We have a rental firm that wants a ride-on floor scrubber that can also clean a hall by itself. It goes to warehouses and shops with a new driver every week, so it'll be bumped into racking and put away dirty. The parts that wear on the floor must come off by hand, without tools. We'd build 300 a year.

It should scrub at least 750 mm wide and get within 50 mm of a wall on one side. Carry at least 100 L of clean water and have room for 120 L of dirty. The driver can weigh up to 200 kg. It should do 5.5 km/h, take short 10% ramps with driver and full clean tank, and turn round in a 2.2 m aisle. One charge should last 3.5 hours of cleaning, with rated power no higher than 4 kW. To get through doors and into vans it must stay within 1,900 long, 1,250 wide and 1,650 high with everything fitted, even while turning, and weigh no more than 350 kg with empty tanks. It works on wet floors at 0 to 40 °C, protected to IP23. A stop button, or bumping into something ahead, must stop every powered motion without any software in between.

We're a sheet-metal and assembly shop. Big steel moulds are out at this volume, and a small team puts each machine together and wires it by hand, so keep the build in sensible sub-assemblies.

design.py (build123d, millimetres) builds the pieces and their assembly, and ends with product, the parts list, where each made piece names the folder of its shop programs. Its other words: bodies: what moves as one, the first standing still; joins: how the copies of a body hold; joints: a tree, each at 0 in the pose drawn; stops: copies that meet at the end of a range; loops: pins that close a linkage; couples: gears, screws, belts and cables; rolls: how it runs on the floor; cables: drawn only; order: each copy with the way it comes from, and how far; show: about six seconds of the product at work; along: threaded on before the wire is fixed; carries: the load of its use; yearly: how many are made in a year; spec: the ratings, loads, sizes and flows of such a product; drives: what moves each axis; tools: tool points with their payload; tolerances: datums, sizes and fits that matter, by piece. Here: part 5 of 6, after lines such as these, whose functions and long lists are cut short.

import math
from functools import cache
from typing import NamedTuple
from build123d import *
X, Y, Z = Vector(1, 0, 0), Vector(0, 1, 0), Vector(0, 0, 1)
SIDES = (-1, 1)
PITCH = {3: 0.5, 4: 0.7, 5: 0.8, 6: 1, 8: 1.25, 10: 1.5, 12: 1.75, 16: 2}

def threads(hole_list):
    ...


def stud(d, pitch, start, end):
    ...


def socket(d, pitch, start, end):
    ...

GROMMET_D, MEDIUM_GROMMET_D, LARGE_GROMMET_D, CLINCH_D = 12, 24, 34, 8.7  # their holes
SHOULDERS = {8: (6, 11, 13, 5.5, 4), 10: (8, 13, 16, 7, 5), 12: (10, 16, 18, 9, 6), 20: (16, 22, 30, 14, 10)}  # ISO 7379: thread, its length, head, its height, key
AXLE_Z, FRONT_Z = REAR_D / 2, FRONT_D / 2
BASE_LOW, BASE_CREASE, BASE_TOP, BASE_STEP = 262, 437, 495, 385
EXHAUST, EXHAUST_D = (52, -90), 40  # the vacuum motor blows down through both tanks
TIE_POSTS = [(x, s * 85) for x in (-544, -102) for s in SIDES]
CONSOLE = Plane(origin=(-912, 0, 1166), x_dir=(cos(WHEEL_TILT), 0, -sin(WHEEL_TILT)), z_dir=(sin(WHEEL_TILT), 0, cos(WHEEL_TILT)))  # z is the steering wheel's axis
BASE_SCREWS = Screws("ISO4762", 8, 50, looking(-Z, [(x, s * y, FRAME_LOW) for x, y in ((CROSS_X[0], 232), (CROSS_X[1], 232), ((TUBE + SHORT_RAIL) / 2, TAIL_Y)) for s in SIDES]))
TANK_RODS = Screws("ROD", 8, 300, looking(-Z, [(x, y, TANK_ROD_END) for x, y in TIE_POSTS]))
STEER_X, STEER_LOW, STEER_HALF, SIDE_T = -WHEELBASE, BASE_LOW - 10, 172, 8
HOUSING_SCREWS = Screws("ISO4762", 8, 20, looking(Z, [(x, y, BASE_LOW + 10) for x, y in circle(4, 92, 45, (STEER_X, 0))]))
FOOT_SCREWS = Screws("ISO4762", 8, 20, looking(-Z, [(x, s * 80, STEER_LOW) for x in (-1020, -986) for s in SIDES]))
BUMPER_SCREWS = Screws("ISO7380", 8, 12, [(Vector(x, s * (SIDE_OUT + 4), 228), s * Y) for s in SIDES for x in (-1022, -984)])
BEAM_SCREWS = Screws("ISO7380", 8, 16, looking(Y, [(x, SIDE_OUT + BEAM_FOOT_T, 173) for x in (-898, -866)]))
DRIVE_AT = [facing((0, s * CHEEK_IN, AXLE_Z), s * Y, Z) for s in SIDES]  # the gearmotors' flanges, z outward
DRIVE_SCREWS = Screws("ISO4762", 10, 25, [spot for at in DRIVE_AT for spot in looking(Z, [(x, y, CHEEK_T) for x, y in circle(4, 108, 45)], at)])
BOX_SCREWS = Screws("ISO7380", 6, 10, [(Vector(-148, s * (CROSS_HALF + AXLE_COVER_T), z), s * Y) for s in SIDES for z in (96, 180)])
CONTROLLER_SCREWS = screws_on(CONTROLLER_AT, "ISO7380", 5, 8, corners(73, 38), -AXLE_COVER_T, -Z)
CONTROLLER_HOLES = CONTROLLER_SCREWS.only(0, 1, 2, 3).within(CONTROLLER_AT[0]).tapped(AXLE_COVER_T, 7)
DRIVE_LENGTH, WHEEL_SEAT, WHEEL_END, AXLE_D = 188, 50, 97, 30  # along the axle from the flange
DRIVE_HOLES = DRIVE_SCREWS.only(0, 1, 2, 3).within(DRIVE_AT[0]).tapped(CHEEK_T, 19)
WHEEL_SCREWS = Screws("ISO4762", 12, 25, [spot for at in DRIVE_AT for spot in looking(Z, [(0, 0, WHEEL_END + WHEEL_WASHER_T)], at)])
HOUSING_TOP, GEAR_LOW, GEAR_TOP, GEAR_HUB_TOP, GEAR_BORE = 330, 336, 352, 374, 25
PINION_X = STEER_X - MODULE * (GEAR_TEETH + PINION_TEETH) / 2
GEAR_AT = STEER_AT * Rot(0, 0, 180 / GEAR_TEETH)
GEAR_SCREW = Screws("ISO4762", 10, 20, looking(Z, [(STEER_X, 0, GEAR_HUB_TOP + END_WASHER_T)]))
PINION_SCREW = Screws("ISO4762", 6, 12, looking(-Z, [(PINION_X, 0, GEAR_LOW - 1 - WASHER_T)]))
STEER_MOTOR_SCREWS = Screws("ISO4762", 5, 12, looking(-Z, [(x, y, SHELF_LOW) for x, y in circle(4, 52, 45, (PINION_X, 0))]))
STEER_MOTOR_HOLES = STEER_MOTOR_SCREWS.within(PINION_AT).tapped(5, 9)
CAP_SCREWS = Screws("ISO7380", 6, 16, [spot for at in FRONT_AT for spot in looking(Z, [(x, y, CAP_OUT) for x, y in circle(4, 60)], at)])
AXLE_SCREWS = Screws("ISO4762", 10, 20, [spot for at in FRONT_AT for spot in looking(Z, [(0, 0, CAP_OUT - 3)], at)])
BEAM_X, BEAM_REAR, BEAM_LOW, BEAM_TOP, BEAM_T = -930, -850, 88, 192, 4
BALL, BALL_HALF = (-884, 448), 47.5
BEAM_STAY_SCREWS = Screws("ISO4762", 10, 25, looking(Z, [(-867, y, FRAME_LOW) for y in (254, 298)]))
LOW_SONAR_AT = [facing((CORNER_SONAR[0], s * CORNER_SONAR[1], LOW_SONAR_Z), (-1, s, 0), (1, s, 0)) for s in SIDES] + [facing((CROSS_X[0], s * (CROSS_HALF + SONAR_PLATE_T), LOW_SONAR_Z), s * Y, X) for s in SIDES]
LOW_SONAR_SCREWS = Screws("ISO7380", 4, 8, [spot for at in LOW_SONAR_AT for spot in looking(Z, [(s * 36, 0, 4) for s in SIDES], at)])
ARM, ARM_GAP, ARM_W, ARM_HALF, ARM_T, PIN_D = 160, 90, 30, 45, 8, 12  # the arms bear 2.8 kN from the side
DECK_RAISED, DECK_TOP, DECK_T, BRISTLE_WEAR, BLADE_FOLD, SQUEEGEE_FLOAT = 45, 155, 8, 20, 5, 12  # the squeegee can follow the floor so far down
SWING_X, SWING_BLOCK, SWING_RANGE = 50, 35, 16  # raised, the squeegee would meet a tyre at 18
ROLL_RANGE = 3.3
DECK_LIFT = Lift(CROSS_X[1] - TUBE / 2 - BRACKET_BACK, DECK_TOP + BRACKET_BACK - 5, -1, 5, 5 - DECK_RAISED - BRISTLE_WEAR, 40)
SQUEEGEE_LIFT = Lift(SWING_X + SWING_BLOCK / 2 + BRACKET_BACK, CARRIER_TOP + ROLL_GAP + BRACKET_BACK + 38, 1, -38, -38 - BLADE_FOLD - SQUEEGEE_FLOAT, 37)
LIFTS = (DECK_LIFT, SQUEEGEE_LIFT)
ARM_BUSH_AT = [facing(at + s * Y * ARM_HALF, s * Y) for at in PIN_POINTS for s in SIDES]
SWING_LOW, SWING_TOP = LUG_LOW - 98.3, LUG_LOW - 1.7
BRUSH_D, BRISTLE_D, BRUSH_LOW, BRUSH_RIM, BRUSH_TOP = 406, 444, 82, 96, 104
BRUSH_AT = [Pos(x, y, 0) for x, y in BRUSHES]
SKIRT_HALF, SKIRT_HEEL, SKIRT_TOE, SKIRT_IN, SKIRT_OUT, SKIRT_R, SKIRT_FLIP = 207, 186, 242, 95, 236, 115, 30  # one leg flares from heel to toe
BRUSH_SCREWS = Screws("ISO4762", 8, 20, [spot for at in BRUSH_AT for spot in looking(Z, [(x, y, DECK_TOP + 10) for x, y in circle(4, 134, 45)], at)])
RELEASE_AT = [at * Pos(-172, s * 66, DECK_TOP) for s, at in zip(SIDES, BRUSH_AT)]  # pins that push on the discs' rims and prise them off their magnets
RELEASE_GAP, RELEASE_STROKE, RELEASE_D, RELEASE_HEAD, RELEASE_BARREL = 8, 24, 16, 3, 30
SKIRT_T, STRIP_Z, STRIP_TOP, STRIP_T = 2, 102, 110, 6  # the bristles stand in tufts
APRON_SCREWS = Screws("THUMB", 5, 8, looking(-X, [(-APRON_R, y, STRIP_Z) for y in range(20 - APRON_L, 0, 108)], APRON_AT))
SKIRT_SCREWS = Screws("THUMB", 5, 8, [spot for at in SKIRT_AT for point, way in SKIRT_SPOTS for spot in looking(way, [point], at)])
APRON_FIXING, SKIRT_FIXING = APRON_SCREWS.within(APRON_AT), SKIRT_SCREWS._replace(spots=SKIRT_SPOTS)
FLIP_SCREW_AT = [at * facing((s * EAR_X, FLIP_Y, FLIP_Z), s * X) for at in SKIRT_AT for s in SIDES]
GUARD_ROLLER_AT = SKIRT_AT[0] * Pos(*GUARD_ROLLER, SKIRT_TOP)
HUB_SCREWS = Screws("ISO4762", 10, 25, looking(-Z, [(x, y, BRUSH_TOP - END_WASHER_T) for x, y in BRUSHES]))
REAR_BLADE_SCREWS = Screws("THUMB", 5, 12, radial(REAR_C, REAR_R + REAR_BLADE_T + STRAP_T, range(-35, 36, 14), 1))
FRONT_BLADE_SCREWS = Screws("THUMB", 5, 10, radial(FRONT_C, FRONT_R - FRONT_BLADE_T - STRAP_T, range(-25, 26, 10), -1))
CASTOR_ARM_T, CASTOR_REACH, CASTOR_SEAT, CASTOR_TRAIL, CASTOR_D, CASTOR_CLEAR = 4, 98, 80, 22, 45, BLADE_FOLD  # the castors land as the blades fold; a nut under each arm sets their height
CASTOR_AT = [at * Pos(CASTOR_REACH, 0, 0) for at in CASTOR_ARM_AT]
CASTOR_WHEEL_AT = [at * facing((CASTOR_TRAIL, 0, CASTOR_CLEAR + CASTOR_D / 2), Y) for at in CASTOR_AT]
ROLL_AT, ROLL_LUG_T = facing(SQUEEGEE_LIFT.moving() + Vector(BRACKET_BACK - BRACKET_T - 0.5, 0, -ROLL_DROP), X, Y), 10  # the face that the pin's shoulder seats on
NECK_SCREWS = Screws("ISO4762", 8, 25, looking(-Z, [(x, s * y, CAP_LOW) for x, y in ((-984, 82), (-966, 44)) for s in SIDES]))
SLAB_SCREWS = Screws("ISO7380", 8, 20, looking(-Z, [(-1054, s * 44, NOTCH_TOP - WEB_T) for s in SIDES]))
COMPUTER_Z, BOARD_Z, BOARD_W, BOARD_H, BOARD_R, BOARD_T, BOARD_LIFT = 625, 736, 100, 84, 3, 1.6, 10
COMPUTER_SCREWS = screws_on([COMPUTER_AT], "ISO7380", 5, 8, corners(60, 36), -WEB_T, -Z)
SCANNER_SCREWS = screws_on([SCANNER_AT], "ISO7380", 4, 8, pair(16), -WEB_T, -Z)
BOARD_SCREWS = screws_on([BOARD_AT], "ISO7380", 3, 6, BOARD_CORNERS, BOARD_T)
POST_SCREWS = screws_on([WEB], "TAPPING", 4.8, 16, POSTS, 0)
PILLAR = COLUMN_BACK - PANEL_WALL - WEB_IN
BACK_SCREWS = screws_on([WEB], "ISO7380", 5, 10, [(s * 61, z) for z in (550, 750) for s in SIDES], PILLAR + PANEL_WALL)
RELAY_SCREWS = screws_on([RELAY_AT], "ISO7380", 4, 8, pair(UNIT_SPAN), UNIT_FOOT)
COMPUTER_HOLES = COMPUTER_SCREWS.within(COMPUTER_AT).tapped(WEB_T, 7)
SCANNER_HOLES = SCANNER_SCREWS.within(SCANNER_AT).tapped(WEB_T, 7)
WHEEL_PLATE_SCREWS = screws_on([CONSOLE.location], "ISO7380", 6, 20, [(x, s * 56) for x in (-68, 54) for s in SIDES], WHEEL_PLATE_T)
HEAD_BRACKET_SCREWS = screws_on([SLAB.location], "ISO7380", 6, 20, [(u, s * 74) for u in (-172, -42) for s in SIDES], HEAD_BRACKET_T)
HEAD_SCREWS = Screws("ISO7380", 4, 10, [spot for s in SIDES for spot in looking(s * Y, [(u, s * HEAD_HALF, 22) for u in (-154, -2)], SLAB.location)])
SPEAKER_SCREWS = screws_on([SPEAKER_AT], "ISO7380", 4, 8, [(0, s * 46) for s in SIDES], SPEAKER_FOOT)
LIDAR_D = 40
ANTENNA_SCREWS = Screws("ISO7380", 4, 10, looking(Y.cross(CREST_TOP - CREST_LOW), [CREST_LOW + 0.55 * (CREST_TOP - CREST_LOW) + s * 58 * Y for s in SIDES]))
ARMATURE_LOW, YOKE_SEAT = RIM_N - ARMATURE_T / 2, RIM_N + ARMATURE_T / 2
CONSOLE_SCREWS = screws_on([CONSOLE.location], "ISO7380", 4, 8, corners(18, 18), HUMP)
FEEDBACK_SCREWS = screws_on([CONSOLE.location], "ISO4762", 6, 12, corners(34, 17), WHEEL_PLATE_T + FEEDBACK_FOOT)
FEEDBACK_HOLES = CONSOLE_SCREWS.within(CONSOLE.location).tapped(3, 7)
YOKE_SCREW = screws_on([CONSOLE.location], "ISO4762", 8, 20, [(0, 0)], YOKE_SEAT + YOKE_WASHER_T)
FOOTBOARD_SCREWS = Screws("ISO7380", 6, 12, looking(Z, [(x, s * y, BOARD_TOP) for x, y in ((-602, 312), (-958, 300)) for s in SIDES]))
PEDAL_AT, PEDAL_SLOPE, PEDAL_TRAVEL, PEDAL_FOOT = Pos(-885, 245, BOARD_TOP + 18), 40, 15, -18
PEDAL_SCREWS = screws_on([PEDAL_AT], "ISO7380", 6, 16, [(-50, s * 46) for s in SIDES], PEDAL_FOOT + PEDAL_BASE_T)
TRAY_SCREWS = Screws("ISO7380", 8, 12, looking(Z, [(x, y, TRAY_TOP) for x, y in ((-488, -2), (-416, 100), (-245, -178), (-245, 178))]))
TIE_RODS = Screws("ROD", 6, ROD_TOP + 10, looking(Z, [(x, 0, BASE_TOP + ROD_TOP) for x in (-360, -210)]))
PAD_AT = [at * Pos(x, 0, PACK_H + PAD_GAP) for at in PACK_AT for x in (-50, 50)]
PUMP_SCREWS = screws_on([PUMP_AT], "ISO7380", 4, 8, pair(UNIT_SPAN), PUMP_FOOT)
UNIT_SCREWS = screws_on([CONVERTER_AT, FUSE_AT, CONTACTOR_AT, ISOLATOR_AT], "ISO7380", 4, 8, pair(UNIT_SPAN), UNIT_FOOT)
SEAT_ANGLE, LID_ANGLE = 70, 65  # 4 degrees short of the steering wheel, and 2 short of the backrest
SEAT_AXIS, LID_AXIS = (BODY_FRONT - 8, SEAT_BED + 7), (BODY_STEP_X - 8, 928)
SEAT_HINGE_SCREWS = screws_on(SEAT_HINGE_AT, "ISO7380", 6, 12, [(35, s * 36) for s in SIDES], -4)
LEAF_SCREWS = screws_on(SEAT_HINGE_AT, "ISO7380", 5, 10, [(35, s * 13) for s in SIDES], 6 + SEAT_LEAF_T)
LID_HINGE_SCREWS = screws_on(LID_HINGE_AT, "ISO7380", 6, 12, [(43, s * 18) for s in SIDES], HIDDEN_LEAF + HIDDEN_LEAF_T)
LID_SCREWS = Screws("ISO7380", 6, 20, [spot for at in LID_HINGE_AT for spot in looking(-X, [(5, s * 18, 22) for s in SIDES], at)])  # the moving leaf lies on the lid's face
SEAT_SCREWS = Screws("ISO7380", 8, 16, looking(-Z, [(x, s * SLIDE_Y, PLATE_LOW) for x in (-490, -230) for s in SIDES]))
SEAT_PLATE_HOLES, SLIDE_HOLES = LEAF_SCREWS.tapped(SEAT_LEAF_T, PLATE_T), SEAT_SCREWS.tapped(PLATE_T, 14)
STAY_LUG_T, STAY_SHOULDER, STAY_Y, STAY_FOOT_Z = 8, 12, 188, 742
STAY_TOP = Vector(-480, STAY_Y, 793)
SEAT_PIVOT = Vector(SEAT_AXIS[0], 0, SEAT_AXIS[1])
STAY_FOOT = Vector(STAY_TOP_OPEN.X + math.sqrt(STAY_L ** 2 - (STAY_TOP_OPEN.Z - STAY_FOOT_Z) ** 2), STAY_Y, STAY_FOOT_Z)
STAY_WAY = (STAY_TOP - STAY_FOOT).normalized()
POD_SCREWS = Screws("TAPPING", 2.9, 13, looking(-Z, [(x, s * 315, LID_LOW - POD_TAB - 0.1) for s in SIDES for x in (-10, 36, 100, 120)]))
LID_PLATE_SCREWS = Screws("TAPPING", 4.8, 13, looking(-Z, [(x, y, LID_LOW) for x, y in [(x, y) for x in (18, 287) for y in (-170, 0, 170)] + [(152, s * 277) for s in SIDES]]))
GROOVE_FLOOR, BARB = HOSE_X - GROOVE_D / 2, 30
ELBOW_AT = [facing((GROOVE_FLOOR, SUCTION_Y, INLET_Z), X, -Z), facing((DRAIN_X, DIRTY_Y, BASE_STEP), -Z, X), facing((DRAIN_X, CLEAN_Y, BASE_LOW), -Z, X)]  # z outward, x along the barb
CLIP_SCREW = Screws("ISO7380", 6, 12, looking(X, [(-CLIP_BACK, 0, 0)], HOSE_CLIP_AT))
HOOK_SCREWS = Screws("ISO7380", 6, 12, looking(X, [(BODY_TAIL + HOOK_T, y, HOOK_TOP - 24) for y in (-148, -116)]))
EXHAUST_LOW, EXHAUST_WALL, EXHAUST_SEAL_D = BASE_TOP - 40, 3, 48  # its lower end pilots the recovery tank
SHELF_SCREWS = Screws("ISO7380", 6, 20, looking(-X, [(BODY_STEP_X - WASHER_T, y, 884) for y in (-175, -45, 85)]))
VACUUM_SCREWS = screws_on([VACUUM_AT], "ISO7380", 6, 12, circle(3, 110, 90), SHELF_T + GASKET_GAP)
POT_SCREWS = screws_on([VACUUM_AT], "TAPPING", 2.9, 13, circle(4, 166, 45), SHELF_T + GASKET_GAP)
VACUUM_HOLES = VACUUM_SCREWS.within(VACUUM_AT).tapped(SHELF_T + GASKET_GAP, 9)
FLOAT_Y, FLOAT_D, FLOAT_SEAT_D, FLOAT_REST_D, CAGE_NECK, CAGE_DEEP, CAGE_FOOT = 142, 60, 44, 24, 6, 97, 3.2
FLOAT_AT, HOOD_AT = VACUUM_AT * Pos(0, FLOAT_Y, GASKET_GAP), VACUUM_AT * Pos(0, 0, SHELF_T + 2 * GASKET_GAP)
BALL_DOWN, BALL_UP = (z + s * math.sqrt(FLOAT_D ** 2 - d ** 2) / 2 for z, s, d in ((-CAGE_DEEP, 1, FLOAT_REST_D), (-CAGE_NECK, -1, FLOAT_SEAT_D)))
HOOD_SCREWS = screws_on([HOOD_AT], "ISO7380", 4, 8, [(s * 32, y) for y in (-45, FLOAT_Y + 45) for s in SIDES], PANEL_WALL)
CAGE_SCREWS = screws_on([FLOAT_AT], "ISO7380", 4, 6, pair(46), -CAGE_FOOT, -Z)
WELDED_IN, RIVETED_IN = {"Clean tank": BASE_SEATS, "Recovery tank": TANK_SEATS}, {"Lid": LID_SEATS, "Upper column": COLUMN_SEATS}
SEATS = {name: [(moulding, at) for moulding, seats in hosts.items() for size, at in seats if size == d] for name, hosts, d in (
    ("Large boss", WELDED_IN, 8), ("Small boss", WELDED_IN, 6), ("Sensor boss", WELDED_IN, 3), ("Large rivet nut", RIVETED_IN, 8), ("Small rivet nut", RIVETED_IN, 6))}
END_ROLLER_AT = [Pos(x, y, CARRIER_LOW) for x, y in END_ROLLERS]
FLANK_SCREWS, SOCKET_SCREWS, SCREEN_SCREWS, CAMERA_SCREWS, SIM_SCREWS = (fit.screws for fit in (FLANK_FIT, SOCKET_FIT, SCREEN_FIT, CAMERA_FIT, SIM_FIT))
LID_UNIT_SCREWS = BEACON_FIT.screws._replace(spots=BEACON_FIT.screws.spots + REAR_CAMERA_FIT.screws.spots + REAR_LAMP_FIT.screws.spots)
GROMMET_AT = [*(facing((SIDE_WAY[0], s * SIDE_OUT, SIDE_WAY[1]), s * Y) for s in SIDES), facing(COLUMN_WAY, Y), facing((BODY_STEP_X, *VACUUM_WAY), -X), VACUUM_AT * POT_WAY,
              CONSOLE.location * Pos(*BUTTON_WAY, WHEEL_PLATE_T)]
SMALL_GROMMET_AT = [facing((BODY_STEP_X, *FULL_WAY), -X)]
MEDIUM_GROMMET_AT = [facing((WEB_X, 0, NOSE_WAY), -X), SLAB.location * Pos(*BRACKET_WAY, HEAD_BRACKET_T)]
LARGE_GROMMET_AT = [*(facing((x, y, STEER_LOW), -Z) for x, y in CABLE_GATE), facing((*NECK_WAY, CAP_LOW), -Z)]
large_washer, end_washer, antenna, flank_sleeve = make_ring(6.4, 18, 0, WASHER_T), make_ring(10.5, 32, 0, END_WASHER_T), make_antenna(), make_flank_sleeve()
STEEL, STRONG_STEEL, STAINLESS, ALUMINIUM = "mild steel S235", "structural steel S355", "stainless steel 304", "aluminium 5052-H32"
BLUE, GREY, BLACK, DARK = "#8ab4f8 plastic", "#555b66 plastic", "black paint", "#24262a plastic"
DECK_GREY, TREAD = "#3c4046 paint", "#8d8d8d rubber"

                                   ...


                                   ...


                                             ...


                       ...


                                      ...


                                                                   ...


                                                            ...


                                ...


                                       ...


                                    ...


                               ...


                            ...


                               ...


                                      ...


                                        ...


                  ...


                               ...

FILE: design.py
def shoulder_screw(count, d, length, grams, wet=False):
    m, thread = SHOULDERS[d][:2]
    grade, finish = ("stainless A2-70", "stainless steel") if wet else ("12.9, zinc flake", "blackened steel")
    return steel(count, f"shoulder screw {d} x {length}, M{m}, ISO 7379, {grade}, with nylon patch", grams, finish, threads=stud(m, PITCH[m], (0, 0, 0), (0, 0, -thread)))


TRACTION = "brushless planetary gear motor 48 V 750 W, 25:1, 60 N m, with spring brake and encoder"
STEERING = "brushless planetary gear motor 48 V 200 W, 50:1, with absolute encoder"
BRUSH_DRIVE = "brushless planetary gear motor 48 V 550 W, 15:1, sealed, with Hall sensors"
FEEDBACK = "steer-by-wire column with two ball bearings, end stops at 90 degrees and feedback gear motor 24 V 30 W, 3 N m, with encoder and CAN drive"
ACTUATOR = "linear actuator 24 V 60 W, 2200 N, stroke 70, self-locking, with end switches and potentiometer"
DISC = "disc brush 406, nylon bristle, with steel plate for a magnetic hub"
TAPER = "taper roller bearing 32006, 30 x 55 x 17"
REAR_WHEEL, FRONT_WHEEL = "drive wheel 295 x 90, solid non-marking tyre, bore 30 with keyway", "polyurethane wheel 220 x 76, seats 47"
CASTOR, SEAT, PEDAL = "swivel castor 45, stem M8", "vehicle seat with slides, recliner and seat switch", "accelerator pedal 5 V, Hall sensor, with return spring"
SEAT_HINGE, LID_HINGE = "heavy butt hinge 96, steel", f"torque hinge 60, 6 N m, stops at {LID_ANGLE} degrees"
STAY, RELEASE = "gas spring 400 N with eye ends and an inner end stop, rod 8, tube 18, stroke 100, 285 long", f"push pin with return spring, M{RELEASE_D} x 1.5, stroke {RELEASE_STROKE}, stainless"
CANISTER, FLOAT = "canister 3.5 L with screw cap and suction tube, HDPE", f"float shut-off for a scrubber, screened cage with ball {FLOAT_D}, PP"

PIECES = {
    "Cross member": made(3, STEEL, BLACK), "Long rail": made(2, STEEL, BLACK), "Short rail": made(4, STEEL, BLACK), "Steering plate": made(1, STEEL, BLACK), "Side plate": made(2, STEEL, BLACK),
    "Axle cheek": made(2, STRONG_STEEL, BLACK), "Axle gusset": made(2, STEEL, BLACK), "Beam stay": made(1, STEEL, BLACK),
    "Swing lug": made(1, STEEL, BLACK), "Sonar plate": made(4, STEEL, BLACK), "Axle cover": made(1, STEEL, BLACK), "Axle cover screw": screws(BOX_SCREWS),
    "Low sonar": unit(4, "ultrasonic sensor 24 V 1 W, 6 m, IP67", 60), "Sonar screw": screws(LOW_SONAR_SCREWS),
    "Motor controller": unit(3, "sealed two-channel brushless motor controller 48 V, 2 x 80 A peak, CAN, with enable input and brake outputs", 1500, BLACK, "aluminium", threads=threads(CONTROLLER_HOLES)), "Controller screw": screws(CONTROLLER_SCREWS),
    "Traction motor": steel(2, TRACTION, 14500, BLACK, threads=threads(DRIVE_HOLES)), "Traction shaft": steel(2, TRACTION, 1100, "steel", threads=bore(12, WHEEL_END - 1, 26)), "Drive screw": screws(DRIVE_SCREWS),
    "Rear rim": unit(2, REAR_WHEEL, 3600, "#f0f0f0 paint", "aluminium"), "Rear tyre": unit(2, REAR_WHEEL, 2000, TREAD, "rubber"),
    "Wheel washer": end_washer(2, "13 x 40 x 6", 53), "Wheel screw": screws(WHEEL_SCREWS), "Hub cap": unit(2, "snap-in hub cap 50, PP", 14, GREY, "PP"),
    "Bearing housing": made(1, "steel C45", "blackened steel"), "Housing screw": screws(HOUSING_SCREWS), "Taper cup": steel(2, TAPER, 56, "steel"), "Taper cone": steel(2, TAPER, 114, "steel"), "Cone spacer": made(1, "steel C45", "steel"),
    "Spindle seal": unit(1, "rotary shaft seal 40 x 55 x 7, type A, nbr", 12, "black rubber", "rubber NBR"), "Spindle": made(1, STRONG_STEEL, "steel"), "Spindle key": steel(1, "parallel key DIN6885 A 8 x 7 x 36, steel C45", 15, "steel"),
    "Steering gear": made(1, "steel C45", "blackened steel"), "Gear washer": end_washer(1, "10.5 x 32 x 5", 28), "Gear screw": screws(GEAR_SCREW),
    "Steering motor": steel(1, STEERING, 3000, BLACK, threads=threads(STEER_MOTOR_HOLES)), "Steering motor shaft": steel(1, STEERING, 100, "steel", threads=bore(6, GEAR_LOW - 0.5, 12, 1)), "Steering motor screw": screws(STEER_MOTOR_SCREWS),
    "Steering pinion": made(1, "steel C45", "blackened steel"), "Pinion washer": washer(1), "Pinion screw": screws(PINION_SCREW),
    "Fork crown": made(1, STEEL, DECK_GREY), "Fork leg": made(2, STEEL, DECK_GREY), "Axle cap": made(2, "steel C45", "blackened steel"), "Cap screw": screws(CAP_SCREWS), "Front axle": made(1, "steel C45", "steel"), "Axle screw": screws(AXLE_SCREWS),
    "Wheel bearing inner ring": standard(2, "BEARING 6204"), "Wheel bearing outer ring": standard(2, "BEARING 6204"), "Bearing spacer": made(1, "steel C45", "steel"),
    "Front rim": unit(1, FRONT_WHEEL, 3400, "#6c6c6c paint", "cast iron"), "Front tyre": unit(1, FRONT_WHEEL, 800, "#7c7c7c rubber", "rubber"),
    "Bumper plate": made(1, STEEL, "#555b66 paint"), "Bumper rail": made(1, STEEL, "#555b66 paint"), "Bumper screw": screws(BUMPER_SCREWS),
    "Safety edge": unit(1, "pressure-sensitive safety edge 20 x 31, 8k2, self-adhesive", 300, "#333333 rubber", "rubber EPDM"),
    "Guard beam": made(1, STEEL, "#555b66 paint"), "Beam foot": made(1, STEEL, "#555b66 paint"), "Beam screw": screws(BEAM_SCREWS), "Beam pad": made(1, STEEL, "#555b66 paint"), "Beam stay screw": screws(BEAM_STAY_SCREWS),
    "Ball roller": unit(1, "ball-shaped guide roller 106, polyurethane, bore 12", 700, "#8d8d8d plastic", "PA6"),
    "Ball roller screw": shoulder_screw(1, 12, 100, 115, wet=True), "Ball roller nut": standard(1, "ISO7040 M10", finish="stainless steel"),
    "Lift bracket": made(4, STEEL, BLACK), "Lift arm": made(4, STRONG_STEEL, BLACK), "Arm bush": unit(16, "flanged plain bush 12 x 14 x 12, flange 20 x 1, polymer", 1, DARK, "acetal (POM)"), "Lift pin": steel(8, "clevis pin 12 x 108 with groove for a clip, hardened steel", 100),
    "Pin clip": standard(8, "DIN6799 9"), "Lift spacer": made(8, "acetal (POM)", DARK), "Actuator": unit(2, ACTUATOR, 1100, BLACK, "aluminium"), "Actuator rod": steel(2, ACTUATOR, 250, "steel"),
    "Deck plate": made(1, STEEL, DECK_GREY), "Front skirt": made(1, STEEL, DECK_GREY), "Skirt wall": made(2, STEEL, DECK_GREY), "Skirt top": made(2, STEEL, DECK_GREY), "Skirt handle": made(2, STEEL, DECK_GREY), "Deck ear": made(4, STEEL, DECK_GREY), "Skirt ear": made(4, STEEL, DECK_GREY),
    "Front strip brush": unit(1, "strip brush 65 high, nylon bristle, aluminium back", 300, "#151515 plastic", "PA6", threads=threads(APRON_FIXING.tapped(SKIRT_T, STRIP_T))), "Front skirt screw": thumb_screws(APRON_SCREWS, "thin", 11),
    "Side strip brush": unit(2, "formed strip brush 65 high, nylon bristle, aluminium back", 280, "#151515 plastic", "PA6", threads=threads(SKIRT_FIXING.tapped(SKIRT_T, STRIP_T))), "Skirt screw": thumb_screws(SKIRT_SCREWS, "thin", 11),
    "Skirt pivot": shoulder_screw(4, 8, 6, 10), "Guard roller": unit(1, "guide roller 76 x 25, polyurethane, bore 10", 110, "#8d8d8d plastic", "PA6"), "Guard roller screw": shoulder_screw(1, 10, 25, 30), "Guard roller nut": standard(1, "ISO7040 M8", finish="stainless steel"),
    "Brush motor": steel(2, BRUSH_DRIVE, 7500, DECK_GREY), "Brush shaft": steel(2, BRUSH_DRIVE, 500, "steel", threads=bore(10, BRUSH_TOP + 1, 22, 1)), "Brush motor screw": screws(BRUSH_SCREWS),
    "Brush hub": made(2, "aluminium 6061-T6", "aluminium"), "Hub washer": steel(2, "shaft-end washer 10.5 x 32 x 5, stainless", 28, "stainless steel"), "Hub screw": wet_screws(HUB_SCREWS), "Drive lug": steel(6, "grooved pin ISO 8740 10 x 24, stainless", 15, "stainless steel"), "Brush magnet": standard(6, "MAGNET 20x5"),
    "Disc brush": unit(2, DISC, 3200, "#151515 plastic", "PA6"), "Brush plate": steel(2, DISC, 180),
    "Nozzle": unit(2, "hose barb 12, M12 x 1.25, brass", 20, "brass", "brass", threads=stud(12, 1.25, (0, 0, 0), (0, 0, -10))),
    "Release sleeve": steel(2, RELEASE, 35, "stainless steel", threads=stud(RELEASE_D, 1.5, (0, 0, 0), (0, 0, -10))), "Release pin": steel(2, RELEASE, 65, "stainless steel"),
    "Swing block": made(1, STEEL, BLACK), "Swing bush": unit(2, "flanged plain bush 20 x 23 x 21.5, flange 30 x 1.5, polymer", 4, DARK, "acetal (POM)"), "Swing pivot": shoulder_screw(1, 20, 100, 350),
    "Carrier plate": made(1, STEEL, BLACK), "Roll lug": made(1, STEEL, BLACK), "Roll eye": made(1, STEEL, BLACK), "Roll pivot": shoulder_screw(1, PIN_D, 16, 40),
    "Squeegee top": made(1, ALUMINIUM, "aluminium"), "Front rib": made(1, ALUMINIUM, "aluminium"), "Rear rib": made(1, ALUMINIUM, "aluminium"), "Suction stub": made(1, "aluminium 6063-T6", "aluminium"),
    "Front blade": made(1, "rubber NR", "#d8392b rubber"), "Rear blade": made(1, "rubber NR", "#d8392b rubber"), "Front strap": made(1, STAINLESS, "stainless steel"), "Rear strap": made(1, STAINLESS, "stainless steel"),
    "Front blade screw": thumb_screws(FRONT_BLADE_SCREWS, "high", 16), "Rear blade screw": thumb_screws(REAR_BLADE_SCREWS, "high", 16),
    "Star knob": unit(4, "five-lobe clamping knob 38 with stud M8 x 16", 25, DARK, "steel", threads=stud(8, PITCH[8], (0, 0, 0), (0, 0, -16))), "Castor knob": unit(2, "five-lobe clamping knob 38 with through bush M8", 20, DARK, "steel", threads=bore(8, 0, 26, 1)),
    "Castor arm": made(2, STAINLESS, "stainless steel"), "Castor stem": steel(2, CASTOR, 30, threads=stud(8, PITCH[8], (0, 0, CASTOR_SEAT - 11), (0, 0, CASTOR_SEAT + 24))), "Castor nut": standard(2, "ISO4035 M8", finish="stainless steel"),
    "Castor fork": steel(2, CASTOR, 80), "Castor wheel": unit(2, CASTOR, 35, "#8d8d8d plastic", "PA6"),
    "End roller": unit(2, "guide roller 86 x 30, polyurethane, bore 8", 160, "#8d8d8d plastic", "PA6"), "End roller screw": shoulder_screw(2, 8, 30, 20, wet=True),
    "Column frame": made(1, STEEL, BLACK), "Column foot": made(1, STEEL, BLACK), "Motor shelf": made(1, STEEL, BLACK), "Column cap": made(1, STEEL, BLACK), "Foot screw": screws(FOOT_SCREWS), "Foot dowel": standard(2, "ISO2338 6x20"),
    "Safety relay": unit(1, "safety relay 24 V 2 W, two channels, for an emergency stop and an 8k2 edge, contacts 2 x 8 A, with monitored reset", 160), "Relay screw": screws(RELAY_SCREWS),
    "Computer": unit(1, "fanless navigation computer 24 V 40 W, with 4G, Wi-Fi, CAN, Ethernet and powered camera ports", 1100, BLACK, "aluminium", threads=threads(COMPUTER_HOLES)), "Computer screw": screws(COMPUTER_SCREWS),
    "Control board": made(1, "FR4", "green"), "Board standoff": standoff(3, BOARD_LIFT, 6, 2), "Board screw": screws(BOARD_SCREWS),
    "Scanner": unit(1, "2D lidar 24 V 4 W, 270 degrees", 200, threads=threads(SCANNER_HOLES)), "Scanner screw": screws(SCANNER_SCREWS),
    "Nose panel": made(1, "ABS", GREY), "Panel post": made(4, "ABS", GREY), "Post screw": screws(POST_SCREWS), "Headlight": unit(1, "LED headlight 24 V 8 W", 150, "white plastic", "PC"),
    "Nose sonar": unit(4, "ultrasonic transducer 16, 24 V 0.5 W", 12, "#33363b plastic"), "Infrared sensor": unit(1, "infrared sensor 24 V 1 W with window", 20, "#3d3d40 plastic", "PC"),
    "Back panel": made(1, "ABS", GREY), "Panel pillar": standoff(5, PILLAR, 10, 38), "Pillar nut": standard(4, "ISO7040 M5"), "Back panel screw": screws(BACK_SCREWS), "Collar": made(1, "ABS", GREY), "Lamp pod": made(2, "ABS", GREY),
    "Turn lamp": unit(2, "round LED turn lamp 60, 24 V 2 W, smoked lens", 70, "#38383a plastic", "PC"),
    "Upper column": made(1, "HDPE", BLUE), "Neck screw": screws(NECK_SCREWS), "Slab screw": screws(SLAB_SCREWS), "Head bracket": made(1, STEEL, BLACK), "Head bracket screw": screws(HEAD_BRACKET_SCREWS),
    "Speaker": unit(1, "boxed loudspeaker 8 ohm 5 W", 160), "Speaker screw": screws(SPEAKER_SCREWS), "Head": made(1, "HDPE", BLUE), "Head screw": screws(HEAD_SCREWS),
    "Antenna": unit(2, "puck antenna for 4G and Wi-Fi, with M4 bush", 12, threads=bore(4, 0, 8)), "Antenna screw": screws(ANTENNA_SCREWS),
    "Lidar": unit(1, "3D dome lidar 24 V 7 W, panel mount M40 x 1.5", 230, "#19d7f0 plastic", "aluminium", threads=stud(LIDAR_D, 1.5, (0, 0, 0), (0, 0, -24))),
    "Lidar nut": unit(1, "panel nut M40 x 1.5, brass", 25, "brass", "brass", threads=socket(LIDAR_D, 1.5, (0, 0, 0), (0, 0, 5))),
    "Screen": unit(1, "touch screen 10.1 inch, 24 V 8 W, IP65", 800, "#101114 plastic", "aluminium"), "Screen screw": screws(SCREEN_SCREWS),
    "Depth camera": unit(1, "stereo depth camera 5 V 3 W, USB", 75, "#38383a plastic", "aluminium"), "Camera screw": screws(CAMERA_SCREWS),
    "SIM holder": unit(1, "panel SIM card holder with cover", 15, "#38383a plastic"), "SIM holder screw": screws(SIM_SCREWS),
    "Stop button": unit(1, "compact emergency stop switch M22, red mushroom, twist release, 2 NC, 24 V 3 A", 50, "#f0483c plastic", "PA6", threads=stud(22, 1.5, (0, 0, 0), (0, 0, -42))),
    "Stop button nut": unit(1, "panel nut M22 x 1.5, brass", 9, "brass", "brass", threads=socket(22, 1.5, (0, 0, 0), (0, 0, 5))),
    "Wheel plate": made(1, STEEL, BLACK), "Wheel plate screw": screws(WHEEL_PLATE_SCREWS),
    "Console": made(1, "ABS", DARK), "Console screw": screws(CONSOLE_SCREWS), "Feedback motor": steel(1, FEEDBACK, 900, BLACK, threads=threads(FEEDBACK_HOLES)), "Feedback shaft": steel(1, FEEDBACK, 300, "steel", threads=bore(8, YOKE_SEAT - 0.5, 18)),
    "Feedback motor screw": screws(FEEDBACK_SCREWS), "Yoke armature": made(1, STRONG_STEEL, "steel"), "Yoke": made(1, "foam", "#303032 plastic"), "Yoke washer": end_washer(1, "8.4 x 28 x 4", 18), "Yoke screw": screws(YOKE_SCREW), "Yoke plug": unit(1, "hole plug 30, PP", 2, DARK, "PP"),
    "Button": unit(6, "push-in button 12 mm, momentary, 24 V 0.5 A", 4),
    "Clean tank": made(1, "HDPE", GREY), "Large boss": weld_boss("Large", 8, 3), "Large insert": insert("Large", 8, 9), "Small boss": weld_boss("Small", 6, 2), "Small insert": insert("Small", 6, 5),
    "Sensor boss": weld_boss("Sensor", 3, 0.5), "Sensor insert": insert("Sensor", 3, 1), "Large rivet nut": rivet_nut("Large", 8, 7), "Small rivet nut": rivet_nut("Small", 6, 5), "Tank screw": screws(BASE_SCREWS),
    "Fill neck": unit(1, "spin-weld fill neck 72 x 4, HDPE", 45, GREY, "HDPE", threads=stud(72, 4, (0, 0, 8), (0, 0, 30))), "Fill cap": unit(1, "vented tank cap 72 x 4, PP", 60, "#33363b plastic", "PP", threads=socket(72, 4, (0, 0, 8), (0, 0, 30))),
    "Water valve": unit(1, "solenoid water valve 24 V 8 W with stop cock and strainer, M20 x 1.5 with sealing washer", 350, DARK, "PA6", threads=stud(20, 1.5, (0, 0, 0), (0, 0, 16))),
    "Valve boss": tank_boss(20), "Switch boss": tank_boss(16), "Empty switch": level_switch("short", 20), "Full switch": level_switch("long", 30),
    "Full switch nut": unit(1, "panel nut M16 x 1.5, PP", 2, "white plastic", "PP", threads=socket(16, 1.5, (0, 0, 0), (0, 0, 5))),
    "Flank sonar": unit(2, "flush ultrasonic sensor 24 V 1 W, 6 m, with gasket", 45), "Flank sleeve": made(2, "HDPE", GREY), "Flank sonar screw": screws(FLANK_SCREWS),
    "Footboard": made(1, STAINLESS, "stainless steel"), "Footboard screw": wet_screws(FOOTBOARD_SCREWS),
    "Pedal base": unit(1, PEDAL, 400, BLACK, "aluminium"), "Pedal treadle": unit(1, PEDAL, 220, BLACK, "aluminium"), "Pedal screw": screws(PEDAL_SCREWS),
    "Recovery tank": made(1, "HDPE", BLUE), "Tank rod": standard(len(TIE_POSTS), TANK_RODS.bought, finish="stainless steel"), "Tank nut": standard(len(TIE_POSTS), "ISO7040 M8", finish="stainless steel"),
    "Socket sleeve": made(1, "HDPE", BLUE), "Charge socket": unit(1, "sealed charging socket 60 V 25 A with pilot pin and cap", 70), "Socket screw": screws(SOCKET_SCREWS),
    "Battery tray": made(1, STEEL, BLACK), "Tray screw": screws(TRAY_SCREWS), "Contactor": unit(1, "sealed contactor 48 V 200 A with precharge, coil 24 V", 430),
    "Main switch": unit(1, "two-pole battery isolator switch 60 V 2 x 125 A, with removable key", 190),
    "Battery": unit(2, "lithium-ion battery pack 50.4 V 40 Ah with protection board (BMS) and thermistor", 14000, BLACK, "steel"),
    "Detergent tank": unit(1, CANISTER, 200, "white plastic", "HDPE"), "Detergent cap": unit(1, CANISTER, 15, DARK, "HDPE"), "Canister holder": made(1, STEEL, BLACK),
    "Tie rod": screws(TIE_RODS, "zinc steel"), "Battery cover": made(1, STEEL, BLACK), "Battery pad": unit(len(PAD_AT), "self-adhesive rubber pad 60 x 40 x 4, EPDM", 11, "black rubber", "rubber EPDM"), "Cover nut": standard(2, "ISO7040 M6"),
    "Converter": unit(1, "DC-DC converter 48 V to 24 V, 360 W, with remote on input", 450, "aluminium", "aluminium"), "Fuse box": unit(1, "fuse box 58 V with fuses 2 x 80 A, 30 A and 2 x 10 A", 220),
    "Detergent pump": unit(1, "peristaltic pump 24 V 5 W", 200), "Pump screw": screws(PUMP_SCREWS), "Unit screw": screws(UNIT_SCREWS),
    "Vacuum shelf": made(1, STAINLESS, "stainless steel"), "Shelf screw": wet_screws(SHELF_SCREWS), "Shelf washer": washer(3, "stainless steel"), "Shelf nut": steel(3, "clinch nut M6 for stainless sheet, precipitation-hardened stainless", 2, "stainless steel", threads=bore(6, 4, 4.9)),
    "Small grommet": grommet(SMALL_GROMMET_AT, GROMMET_D, 4), "Grommet": grommet(GROMMET_AT, GROMMET_D, 6, 13), "Medium grommet": grommet(MEDIUM_GROMMET_AT, MEDIUM_GROMMET_D, 20), "Large grommet": grommet(LARGE_GROMMET_AT, LARGE_GROMMET_D, 30),
    "Vacuum gasket": made(1, "rubber EPDM", "black rubber"), "Vacuum motor": unit(1, "sealed brushless vacuum motor 48 V 500 W, 18 kPa, cooled by its exhaust, with thermal cut-out", 2400, "zinc steel", "steel", threads=threads(VACUUM_HOLES)), "Vacuum motor screw": wet_screws(VACUUM_SCREWS),
    "Vacuum cover": made(1, "HDPE", GREY), "Vacuum cover screw": wet_screws(POT_SCREWS), "Exhaust pipe": made(1, "HDPE", BLUE),
    "Exhaust seal": unit(1, f"push-in pipe seal {EXHAUST_SEAL_D} for pipe {EXHAUST_D}, EPDM", 9, "black rubber", "rubber EPDM"),
    "Vacuum hood": made(1, "ABS", DARK), "Hood gasket": made(1, "rubber EPDM", "black rubber"), "Hood screw": wet_screws(HOOD_SCREWS),
    "Float cage": unit(1, FLOAT, 60, DARK, "PP"), "Float ball": unit(1, FLOAT, 14, "white plastic", "PP"), "Cage screw": wet_screws(CAGE_SCREWS),
    "Hose elbow": unit(3, "weld-in hose elbow 44, barb 39, HDPE", 35, DARK, "HDPE"), "Hose clamp": unit(3, "worm-drive hose clamp 32 to 50, stainless", 22, "stainless steel", "stainless steel"),
    "Hose clip": unit(1, "pipe clip 44, PP", 9, DARK, "PP"), "Clip screw": wet_screws(CLIP_SCREW),
    "Suction hose": unit(1, "suction hose 38 x 44, EPDM", 260, "black rubber", "rubber EPDM"), "Filter basket": unit(1, "debris basket with spigot 38, PP", 110, DARK, "PP"),
    "Recovery drain hose": unit(1, "formed drain hose 38 x 44 x 600, EPDM", 260, "black rubber", "rubber EPDM"), "Clean drain hose": unit(1, "formed drain hose 38 x 44 x 720, EPDM", 310, "black rubber", "rubber EPDM"),
    "Drain cap": unit(2, "drain hose cap 44, PP", 35, DARK, "PP"), "Hose hook": made(1, STAINLESS, "stainless steel"), "Hook screw": wet_screws(HOOK_SCREWS),
    "Lid seal": unit(1, "push-in seal ring, EPDM foam", 90, "black rubber", "foam"), "Lid": made(1, "HDPE", GREY), "Lid plate": made(1, ALUMINIUM, "aluminium"), "Lid plate screw": wet_screws(LID_PLATE_SCREWS),
    "Lid hinge": steel(2, LID_HINGE, 80, BLACK), "Lid hinge leaf": steel(2, LID_HINGE, 60, "#555b66 paint"), "Lid hinge screw": screws(LID_HINGE_SCREWS), "Lid screw": screws(LID_SCREWS),
    "Left lid pod": made(1, "PC-ABS", GREY), "Right lid pod": made(1, "PC-ABS", GREY), "Pod screw": screws(POD_SCREWS), "Side camera": unit(2, "side camera with lamp, 5 V 2 W", 30, "#3d3d40 plastic"),
    "Beacon": unit(1, "LED beacon 24 V 3 W", 90, "#e8e2c8 plastic", "PC"), "Rear camera": unit(1, "rear camera 5 V 2 W, IP67", 20), "Rear lamp": unit(2, "LED turn lamp 24 V 1 W, surface mount", 15, "#b0281e plastic", "PC"), "Lid unit screw": screws(LID_UNIT_SCREWS),
    "Seat plate": made(1, STEEL, BLACK), "Seat pad": standard(4, "FOOT 20x8"), "Seat glide": unit(4, "self-adhesive glide 20 x 8, nylon", 3, DARK, "PA6"),
    "Seat hinge": steel(2, SEAT_HINGE, 170, BLACK), "Seat hinge leaf": steel(2, SEAT_HINGE, 140, BLACK), "Seat hinge screw": screws(SEAT_HINGE_SCREWS), "Leaf screw": screws(LEAF_SCREWS),
    "Stay post": made(1, STEEL, BLACK), "Stay lug": made(1, STEEL, BLACK), "Stay tube": steel(1, STAY, 108, BLACK), "Stay rod": steel(1, STAY, 76, "chrome"), "Stay pivot": shoulder_screw(2, 8, STAY_SHOULDER, 12),
    "Seat frame": steel(1, SEAT, 6000, BLACK, threads=threads(SLIDE_HOLES)), "Seat cushion": unit(1, SEAT, 4200, "#47474a plastic", "PVC"), "Backrest": unit(1, SEAT, 4600, "#47474a plastic", "PVC"), "Seat screw": screws(SEAT_SCREWS),
}


def each(*names): return [f"{name}-{k + 1}" for name in names for k in range(PIECES[name][0])]
def nth(name, *which): return [f"{name}-{k}" for k in which]
def half(k, *names): return [copy for name in names for n in [PIECES[name][0] // 2] for copy in each(name)[k * n:(k + 1) * n]]
def joined(how, first, second): return [[a, b, how] for a, b in zip(first, second * len(first) if len(second) == 1 else second)]
def seated(moulding): return {f"{name}-{k + 1}": at for name, seats in SEATS.items() for k, (host, at) in enumerate(seats) if host == moulding}
def twice(copies, n=2): return [copy for copy in copies for k in range(n)]


# The copies of the two lifts: fixed bracket, moving bracket, lower arm, upper arm, and the pins from the fixed lower one round
LIFT_NAMES = ("deck", "squeegee")
LIFT_BASES = ("frame", "swing")
arm_spacers = lambda k, upper: nth("Lift spacer", 4 * k + 2 * upper + 1, 4 * k + 2 * upper + 2)
lift_arm_copies = lambda k, upper: nth("Lift arm", 2 * k + 1 + upper) + nth("Arm bush", *range(8 * k + 4 * upper + 1, 8 * k + 4 * upper + 5)) + arm_spacers(k, upper)
lift_pin_copies = lambda k, *which: [copy for n in which for copy in nth("Lift pin", 4 * k + n) + nth("Pin clip", 4 * k + n)]
WHEEL_PIECES = ("Traction shaft", "Rear rim", "Rear tyre", "Wheel washer", "Wheel screw", "Hub cap")
BRUSH_PIECES = ("Brush shaft", "Brush hub", "Hub washer", "Hub screw", "Drive lug", "Brush magnet", "Disc brush", "Brush plate")
SKIRT_PIECES = ("Skirt wall", "Skirt top", "Skirt handle", "Side strip brush", "Skirt screw", "Skirt ear")
HANDS = ("left", "right")
HOSES = each("Suction hose", "Recovery drain hose", "Clean drain hose")

BODIES = {
    "frame": ["Cross member-1"],
    **{f"{hand} wheel": half(k, *WHEEL_PIECES) for k, hand in enumerate(HANDS)},
    "fork": each("Spindle", "Spindle key", "Taper cone", "Cone spacer", "Steering gear", "Gear washer", "Gear screw", "Fork crown", "Fork leg", "Axle cap", "Cap screw", "Front axle", "Axle screw", "Wheel bearing inner ring", "Bearing spacer"),
    "front wheel": each("Front rim", "Front tyre", "Wheel bearing outer ring"),
    "pinion": each("Steering pinion", "Steering motor shaft", "Pinion washer", "Pinion screw"),
    "yoke": each("Yoke armature", "Yoke", "Feedback shaft", "Yoke washer", "Yoke screw", "Yoke plug", "Button"),
    "pedal": each("Pedal treadle"),
    "ball roller": each("Ball roller"),
    "swing": each("Swing block", "Swing bush") + ["Lift bracket-3"] + lift_pin_copies(1, 1, 4),
    **{f"{name} {link}": copies for k, name in enumerate(LIFT_NAMES) for link, copies in (("lower arm", lift_arm_copies(k, 0)), ("upper arm", lift_arm_copies(k, 1)), ("actuator", nth("Actuator", k + 1)), ("rod", nth("Actuator rod", k + 1)))},
    "deck": each("Deck plate", "Front skirt", "Front strip brush", "Front skirt screw", "Deck ear", "Skirt pivot", "Brush motor", "Brush motor screw", "Nozzle", "Release sleeve") + ["Lift bracket-2"] + lift_pin_copies(0, 2, 3),
    **{f"{hand} brush": half(k, *BRUSH_PIECES) for k, hand in enumerate(HANDS)},
    **{f"{hand} release pin": half(k, "Release pin") for k, hand in enumerate(HANDS)},
    "left skirt": half(0, *SKIRT_PIECES) + each("Guard roller screw", "Guard roller nut"), "right skirt": half(1, *SKIRT_PIECES),
    "guard roller": each("Guard roller"),
    "squeegee": ["Lift bracket-4"] + lift_pin_copies(1, 2, 3),
    "blades": each("Carrier plate", "Roll lug", "Roll eye", "Roll pivot", "Squeegee top", "Front rib", "Rear rib", "Suction stub", "Front blade", "Rear blade", "Front strap", "Rear strap", "Front blade screw", "Rear blade screw",
                   "Star knob", "Castor arm", "Castor stem", "Castor nut", "Castor knob", "End roller screw"),
    **{f"{hand} {link}": half(k, name) for k, hand in enumerate(HANDS) for link, name in (("castor", "Castor fork"), ("castor wheel", "Castor wheel"), ("end roller", "End roller"))},
    "seat": each("Seat plate", "Seat pad", "Seat glide", "Seat hinge leaf", "Leaf screw", "Seat frame", "Seat cushion", "Backrest", "Seat screw", "Stay lug") + ["Stay pivot-2"],
    "stay rod": each("Stay rod"), "stay tube": each("Stay tube"), "float": each("Float ball"),
    "lid": each("Lid", "Lid plate", "Lid plate screw", "Lid hinge leaf", "Lid screw", "Left lid pod", "Right lid pod", "Pod screw", "Side camera", "Beacon", "Rear camera", "Rear lamp", "Lid unit screw") + list(seated("Lid")),
}

JOINS = [  # the welds are MIG fillets, stitched on bumper and skirts, and TIG on the squeegee; fill neck and bosses are spin-welded, sleeves, pipe and elbows welded with hot air
    *joined("weld", twice(each("Long rail")), nth("Cross member", 1, 2, 1, 2)), *joined("weld", nth("Short rail", 1, 1, 2, 2, 3, 4), nth("Cross member", 2, 3, 2, 3, 3, 3)),
    *joined("weld", each("Steering plate", "Side plate") + nth("Sonar plate", 3, 4), ["Cross member-1"]), *joined("weld", each("Side plate"), each("Steering plate")), *joined("weld", nth("Sonar plate", 1, 2), each("Side plate")),
    *joined("weld", twice(each("Axle cheek")), nth("Cross member", 2, 3, 2, 3)), ["Swing lug-1", "Cross member-3", "weld"], *joined("weld", nth("Lift bracket", 1, 2, 3), ["Cross member-2", "Deck plate-1", "Swing block-1"]),
    *joined("weld", 2 * each("Axle gusset"), each("Axle cheek") + nth("Short rail", 3, 4)), *joined("weld", 2 * each("Beam stay"), ["Cross member-1", "Side plate-2"]), *joined("weld", each("Roll lug", "Roll eye"), each("Carrier plate")),
    *joined("weld", each("Fork leg", "Spindle"), each("Fork crown")), ["Bumper rail-1", "Bumper plate-1", "weld"], ["Safety edge-1", "Bumper rail-1", "glue"],
    *joined("weld", each("Beam foot", "Beam pad", "Stay post", "Canister holder", "Stay lug"), twice(each("Guard beam", "Battery tray")) + each("Seat plate")), ["Detergent tank-1", "Battery tray-1", "rests"],
    *joined("glue", each("Battery pad"), each("Battery cover")), *joined("press", each("Shelf nut"), each("Vacuum shelf")),  # the nuts clinch
    *joined("weld", each("Front skirt", "Deck ear"), each("Deck plate")), *joined("weld", each("Skirt wall", "Skirt handle"), 2 * each("Skirt top")), *joined("weld", each("Skirt ear"), twice(each("Skirt top"))),
    *joined("weld", each("Front rib", "Rear rib", "Suction stub"), each("Squeegee top")), *joined("weld", each("Column foot", "Motor shelf", "Column cap"), each("Column frame")),
    *joined("press", each("Taper cup", "Spindle seal"), each("Bearing housing")), *joined("press", each("Wheel bearing outer ring"), each("Front rim")), *joined("snap", each("Hub cap"), each("Rear rim")),
    *joined("press", each("Arm bush"), twice(each("Lift arm"), 4)), *joined("press", each("Lift spacer"), nth("Arm bush", *(4 * k + n for k in range(4) for n in (3, 4)))),
    *joined("press", each("Swing bush"), each("Swing block")), *joined("press", each("Foot dowel"), each("Column foot")),
    *joined("press", each("Drive lug"), twice(each("Brush hub"), 3)), *joined("glue", each("Brush magnet"), twice(each("Brush hub"), 3)), *joined("magnet", twice(each("Brush plate"), 3), each("Brush magnet")),
    *joined("glue", each("Panel post", "Headlight", "Infrared sensor", "Nose sonar"), each("Nose panel")),
    *joined("press", each("Grommet"), each("Side plate", "Column frame", "Recovery tank", "Vacuum cover", "Wheel plate")), *joined("press", each("Small grommet"), each("Recovery tank")),
    *joined("press", each("Medium grommet"), each("Column frame", "Head bracket")), *joined("press", each("Large grommet"), twice(each("Steering plate")) + each("Column cap")),
    *joined("glue", each("Collar", "Lamp pod"), each("Back panel")), *joined("glue", each("Turn lamp"), each("Lamp pod")), ["Yoke-1", "Yoke armature-1", "overmould"],
    *joined("press", each("Yoke plug", "Button"), each("Yoke")), *joined("glue", each("Side camera"), each("Left lid pod", "Right lid pod")), *joined("glue", each("Seat pad", "Seat glide"), each("Seat plate")),

    *(join for how, hosts in (("weld", WELDED_IN), ("stake", RIVETED_IN)) for moulding in hosts for join in joined(how, seated(moulding), each(moulding))),
    *joined("weld", each("Fill neck", "Valve boss", "Switch boss", "Flank sleeve") + ["Hose elbow-3"], each("Clean tank")), *joined("weld", each("Socket sleeve", "Exhaust pipe") + nth("Hose elbow", 1, 2), each("Recovery tank")),
    *joined("press", HOSES, each("Hose elbow")), *joined("clamp", each("Hose clamp"), HOSES), ["Hose clip-1", "Recovery drain hose-1", "clamp"], *joined("press", each("Exhaust seal", "Lid seal"), each("Vacuum cover", "Recovery tank")),
    ["Filter basket-1", "Hose elbow-1", "press"], *joined("press", each("Drain cap"), each("Clean drain hose", "Recovery drain hose")),  # basket and caps are pushed on by hand and pull off again
]


def hinge(name, base, moves, at, axis, limits=None, **more):
    return {"name": name, "type": "hinge", "on": base, "moves": moves, "at": list(at), "axis": list(axis), **({"range": limits} if limits else {}), **more}


def slide(name, base, moves, at, axis, limits=None, **more): return {**hinge(name, base, moves, at, axis, limits, **more), "type": "slide"}


def lift_joints(name, base, lift):
    return [slide(f"{name} lift", f"{name} actuator", f"{name} rod", lift.moving(), lift.along(), lift.stroke()),
            hinge(f"{name} actuator eye", base, f"{name} actuator", lift.fixed(1), Y), hinge(f"{name} lower arm", base, f"{name} lower arm", lift.fixed(), Y),
            hinge(f"{name} upper arm", base, f"{name} upper arm", lift.fixed(1), Y), hinge(f"{name} pin", f"{name} lower arm", name, lift.moving(), Y)]


DECK_DOWN, SQUEEGEE_UP, FLOAT_RISE = DECK_LIFT.reach(DECK_LIFT.rise - DECK_RAISED) - DECK_LIFT.reach(DECK_LIFT.rise), SQUEEGEE_LIFT.stroke()[0], BALL_UP - BALL_DOWN
JOINTS = [
    *(hinge(f"{hand} wheel", "frame", f"{hand} wheel", at.position, -Y) for hand, at in zip(HANDS, DRIVE_AT)),
    hinge("steering", "frame", "fork", (STEER_X, 0, BASE_LOW), Z, [-90, 90]), hinge("pinion", "frame", "pinion", (PINION_X, 0, GEAR_LOW), Z), hinge("front wheel", "fork", "front wheel", (STEER_X, 0, FRONT_Z), -Y),
    hinge("steering wheel", "frame", "yoke", CONSOLE.origin, CONSOLE.z_dir, [-90, 90]),
    hinge("pedal", "frame", "pedal", PEDAL_AT.position, -Y, [0, PEDAL_TRAVEL], holds_by=each("Pedal base", "Pedal treadle")),
    hinge("ball roller", "frame", "ball roller", (*BALL, BEAM_LOW), Z), hinge("squeegee swing", "frame", "swing", (SWING_X, 0, SWING_TOP), Z, [-SWING_RANGE, SWING_RANGE]),  # its stops keep it off the tyres
    *(joint for name, base, lift in zip(LIFT_NAMES, LIFT_BASES, LIFTS) for joint in lift_joints(name, base, lift)),
    *(hinge(f"{hand} brush", "deck", f"{hand} brush", at.position + Z * DECK_TOP, Z) for hand, at in zip(HANDS, BRUSH_AT)),
    *(hinge(f"{hand} skirt", "deck", f"{hand} skirt", at.position, s * X, [0, SKIRT_FLIP], holds_by="hand") for hand, s, at in zip(HANDS, SIDES, FLIP_SCREW_AT[::2])),
    # A release pin's range ends where it meets the disc; pressed on for the rest of its stroke, it pushes the disc off its magnets and lugs
    *(slide(f"{hand} release", "deck", f"{hand} release pin", at.position, -Z, [0, RELEASE_GAP], holds_by=half(k, "Release sleeve", "Release pin")) for k, (hand, at) in enumerate(zip(HANDS, RELEASE_AT))),
    hinge("guard roller", "left skirt", "guard roller", GUARD_ROLLER_AT.position, Z),
    hinge("squeegee roll", "squeegee", "blades", ROLL_AT.position, X, [-ROLL_RANGE, ROLL_RANGE], holds_by="load", after={"squeegee lift": SQUEEGEE_UP}),  # the floor levels it
    *(hinge(f"{hand} castor", "blades", f"{hand} castor", at.position + Z * (CASTOR_SEAT - 20), Z) for hand, at in zip(HANDS, CASTOR_AT)),
    *(hinge(f"{hand} castor wheel", f"{hand} castor", f"{hand} castor wheel", at.position, Y) for hand, at in zip(HANDS, CASTOR_WHEEL_AT)),
    *(hinge(f"{hand} end roller", "blades", f"{hand} end roller", at.position, Z) for hand, at in zip(HANDS, END_ROLLER_AT)),
    slide("float", "frame", "float", FLOAT_AT.position, Z, [0, FLOAT_RISE], holds_by="load"),
    hinge("seat", "frame", "seat", SEAT_PIVOT, -Y, [0, SEAT_ANGLE], holds_by=each("Stay tube", "Stay rod")),
    hinge("stay eye", "frame", "stay rod", STAY_FOOT, Y), slide("stay", "stay rod", "stay tube", STAY_TOP, STAY_WAY),
    hinge("lid", "frame", "lid", (LID_AXIS[0], 0, LID_AXIS[1]), -Y, [0, LID_ANGLE], holds_by=["Lid hinge-1", "Lid hinge leaf-1"]),
]

STOPS = [("pedal", (0, PEDAL_TRAVEL), "Pedal treadle-1", "Pedal base-1"), ("squeegee swing", (-SWING_RANGE, SWING_RANGE), "Lift bracket-3", "Swing lug-1"),
         ("left skirt", (0,), "Skirt top-1", "Deck plate-1"), ("left skirt", (SKIRT_FLIP,), "Skirt ear-1", "Deck plate-1"), ("right skirt", (0,), "Skirt top-2", "Deck plate-1"), ("right skirt", (SKIRT_FLIP,), "Skirt ear-3", "Deck plate-1"),
         ("seat", (0,), "Seat pad-1", "Recovery tank-1"), ("seat", (SEAT_ANGLE,), "Stay tube-1", "Stay rod-1"), ("lid", (0,), "Lid plate-1", "Lid seal-1"), ("lid", (LID_ANGLE,), "Lid hinge leaf-1", "Lid hinge-1"),
         ("steering wheel", (-90, 90), "Feedback shaft-1", "Feedback motor-1"), ("squeegee roll", (-ROLL_RANGE, ROLL_RANGE), "Carrier plate-1", "Lift bracket-4"), ("float", (0, FLOAT_RISE), "Float ball-1", "Float cage-1"),
         *((f"{hand} release", (at,), *half(k, "Release pin", other)) for k, hand in enumerate(HANDS) for at, other in ((0, "Release sleeve"), (RELEASE_GAP, "Disc brush")))]


def drive(joint, fixed, moving, rated, peak, speed, brake=False):
    return {"joint": joint, "by": [fixed, moving], "rated": rated, "peak": peak, "speed": speed, "brake": brake}


DRIVES = [*(drive(f"{hand} wheel", *half(k, "Traction motor", "Traction shaft"), 60, 150, 700, True) for k, hand in enumerate(HANDS)),
          drive("steering", "Steering motor-1", "Steering motor shaft-1", 60, 120, 60), drive("steering wheel", "Feedback motor-1", "Feedback shaft-1", 3, 5, 360),
          *(drive(f"{name} lift", *half(k, "Actuator", "Actuator rod"), 2200, 2500, 12, True) for k, name in enumerate(LIFT_NAMES)),
          *(drive(f"{hand} brush", *half(k, "Brush motor", "Brush shaft"), 24, 50, 1200) for k, hand in enumerate(HANDS))]


# ---------------------------------------------------------------- order of assembly

def put(copies, way=None, travel=100, **more):
    copies = each(copies) if isinstance(copies, str) and copies in PIECES else [copies] if isinstance(copies, str) else copies
    return [{"put": copies, **({"from": list(way), "travel": travel} if way else {}), **more}]


def path(copies, *moves): return put(copies, path=[list(move) for move in moves])
def aside(name, *steps): return [{"group": name, "steps": sum(steps, [])}]


def along_axes(copies, travel=40):
    """Each copy comes along its own z; those that come the same way go in one step."""
    ways = {}
    for copy, at in copies.items():
        ways.setdefault(tuple(round(v, 6) + 0.0 for v in at.z_axis.direction), []).append(copy)
    return [step for way, together in ways.items() for step in put(together, way, travel)]


def placed(name, places, which=None, travel=40): return along_axes({f"{name}-{k + 1}": at for k, at in enumerate(places) if which is None or k + 1 in which}, travel)
def driven(name, group, which=None): return placed(name, group.places(), which, group.length + 6)
def fitted(name, fit, screw): return placed(name, fit.places, travel=80) + driven(screw, fit.screws)
def with_rivet_nuts(moulding): return put(moulding) + along_axes(seated(moulding))
def with_bosses(moulding): return put(moulding) + [step for boss, at in seated(moulding).items() for step in put([boss, boss.replace("boss", "insert")], at.z_axis.direction, 30)]
def pinned(k, *which): return put(nth("Lift pin", *(4 * k + n for n in which)), Y, 120) + put(nth("Pin clip", *(4 * k + n for n in which)), -Z, 20)


def bushed_arm(k, upper):
    return aside(f"{LIFT_NAMES[k]} arm {upper + 1}", put(nth("Lift arm", 2 * k + 1 + upper)), placed("Arm bush", ARM_BUSH_AT, range(8 * k + 4 * upper + 1, 8 * k + 4 * upper + 5), 14),
                 *(path(spacer, -5 * s * Y, 60 * Z) for s, spacer in zip(SIDES, arm_spacers(k, upper))))


def lift_steps(k, way):
    """Arms and actuator, pinned to the fixed bracket."""
    name = LIFT_NAMES[k]
    return bushed_arm(k, 0) + put(f"@{name} arm 1", way, 80) + put(half(k, "Actuator", "Actuator rod"), Z, 200) + bushed_arm(k, 1) + put(f"@{name} arm 2", Z, 80) + pinned(k, 1, 4)


def hose_steps(k):
    barb = ELBOW_AT[k].x_axis.direction
    return aside(f"hose {k + 1}", put(HOSES[k]), put(nth("Hose clamp", k + 1), -barb, 30)) + path(f"@hose {k + 1}", (BARB + 2) * barb, 100 * X)


def skirt_steps(k):
    out = SIDES[k] * Y
    return aside(f"{HANDS[k]} skirt", put(half(k, "Skirt top")), put(half(k, "Skirt wall"), -Z), put(half(k, "Skirt ear", "Skirt handle"), Z), put(half(k, "Side strip brush"), -Z), driven("Skirt screw", SKIRT_SCREWS, range(4 * k + 1, 4 * k + 5)),
                 *([] if k else [put("Guard roller", Z), put("Guard roller screw", Z), put("Guard roller nut", -Z)])) + put(f"@{HANDS[k]} skirt", Z, 150) + placed("Skirt pivot", FLIP_SCREW_AT, (2 * k + 1, 2 * k + 2), 24)


ORDER = sum([
    # the frame's weldment
    put("Cross member-2"), put("Long rail", -X), put("Cross member-1", -X), put(nth("Short rail", 1, 2), X), put("Cross member-3", X), put(nth("Short rail", 3, 4), X), put("Steering plate", -X), put("Side plate", -X),
    put("Axle cheek", -Z), put("Axle gusset", -Z), put("Beam stay", -Z), put("Swing lug", -Z), put("Lift bracket-1", -X), placed("Sonar plate", LOW_SONAR_AT), placed("Grommet", GROMMET_AT, (1, 2)), put(nth("Large grommet", 1, 2), -Z, 20),
    # steering and front wheel
    aside("steering head", put("Bearing housing"), put("Taper cup-1", -Z), put("Taper cup-2", Z), put("Taper cone-1", -Z), put("Spindle seal", -Z), put("Cone spacer", Z), put("Taper cone-2", Z)), put("@steering head", Z), driven("Housing screw", HOUSING_SCREWS),
    aside("fork", put("Fork crown"), put("Fork leg", -Z), put("Spindle", Z)), put("@fork", -Z, 150), put("Spindle key", GEAR_AT.x_axis.direction, 20), put("Steering gear", Z), put("Gear washer", Z), driven("Gear screw", GEAR_SCREW),
    aside("front wheel", put(each("Front rim", "Front tyre")), put(half(0, "Wheel bearing inner ring", "Wheel bearing outer ring"), -Y), put("Bearing spacer", Y), put(half(1, "Wheel bearing inner ring", "Wheel bearing outer ring"), Y)),
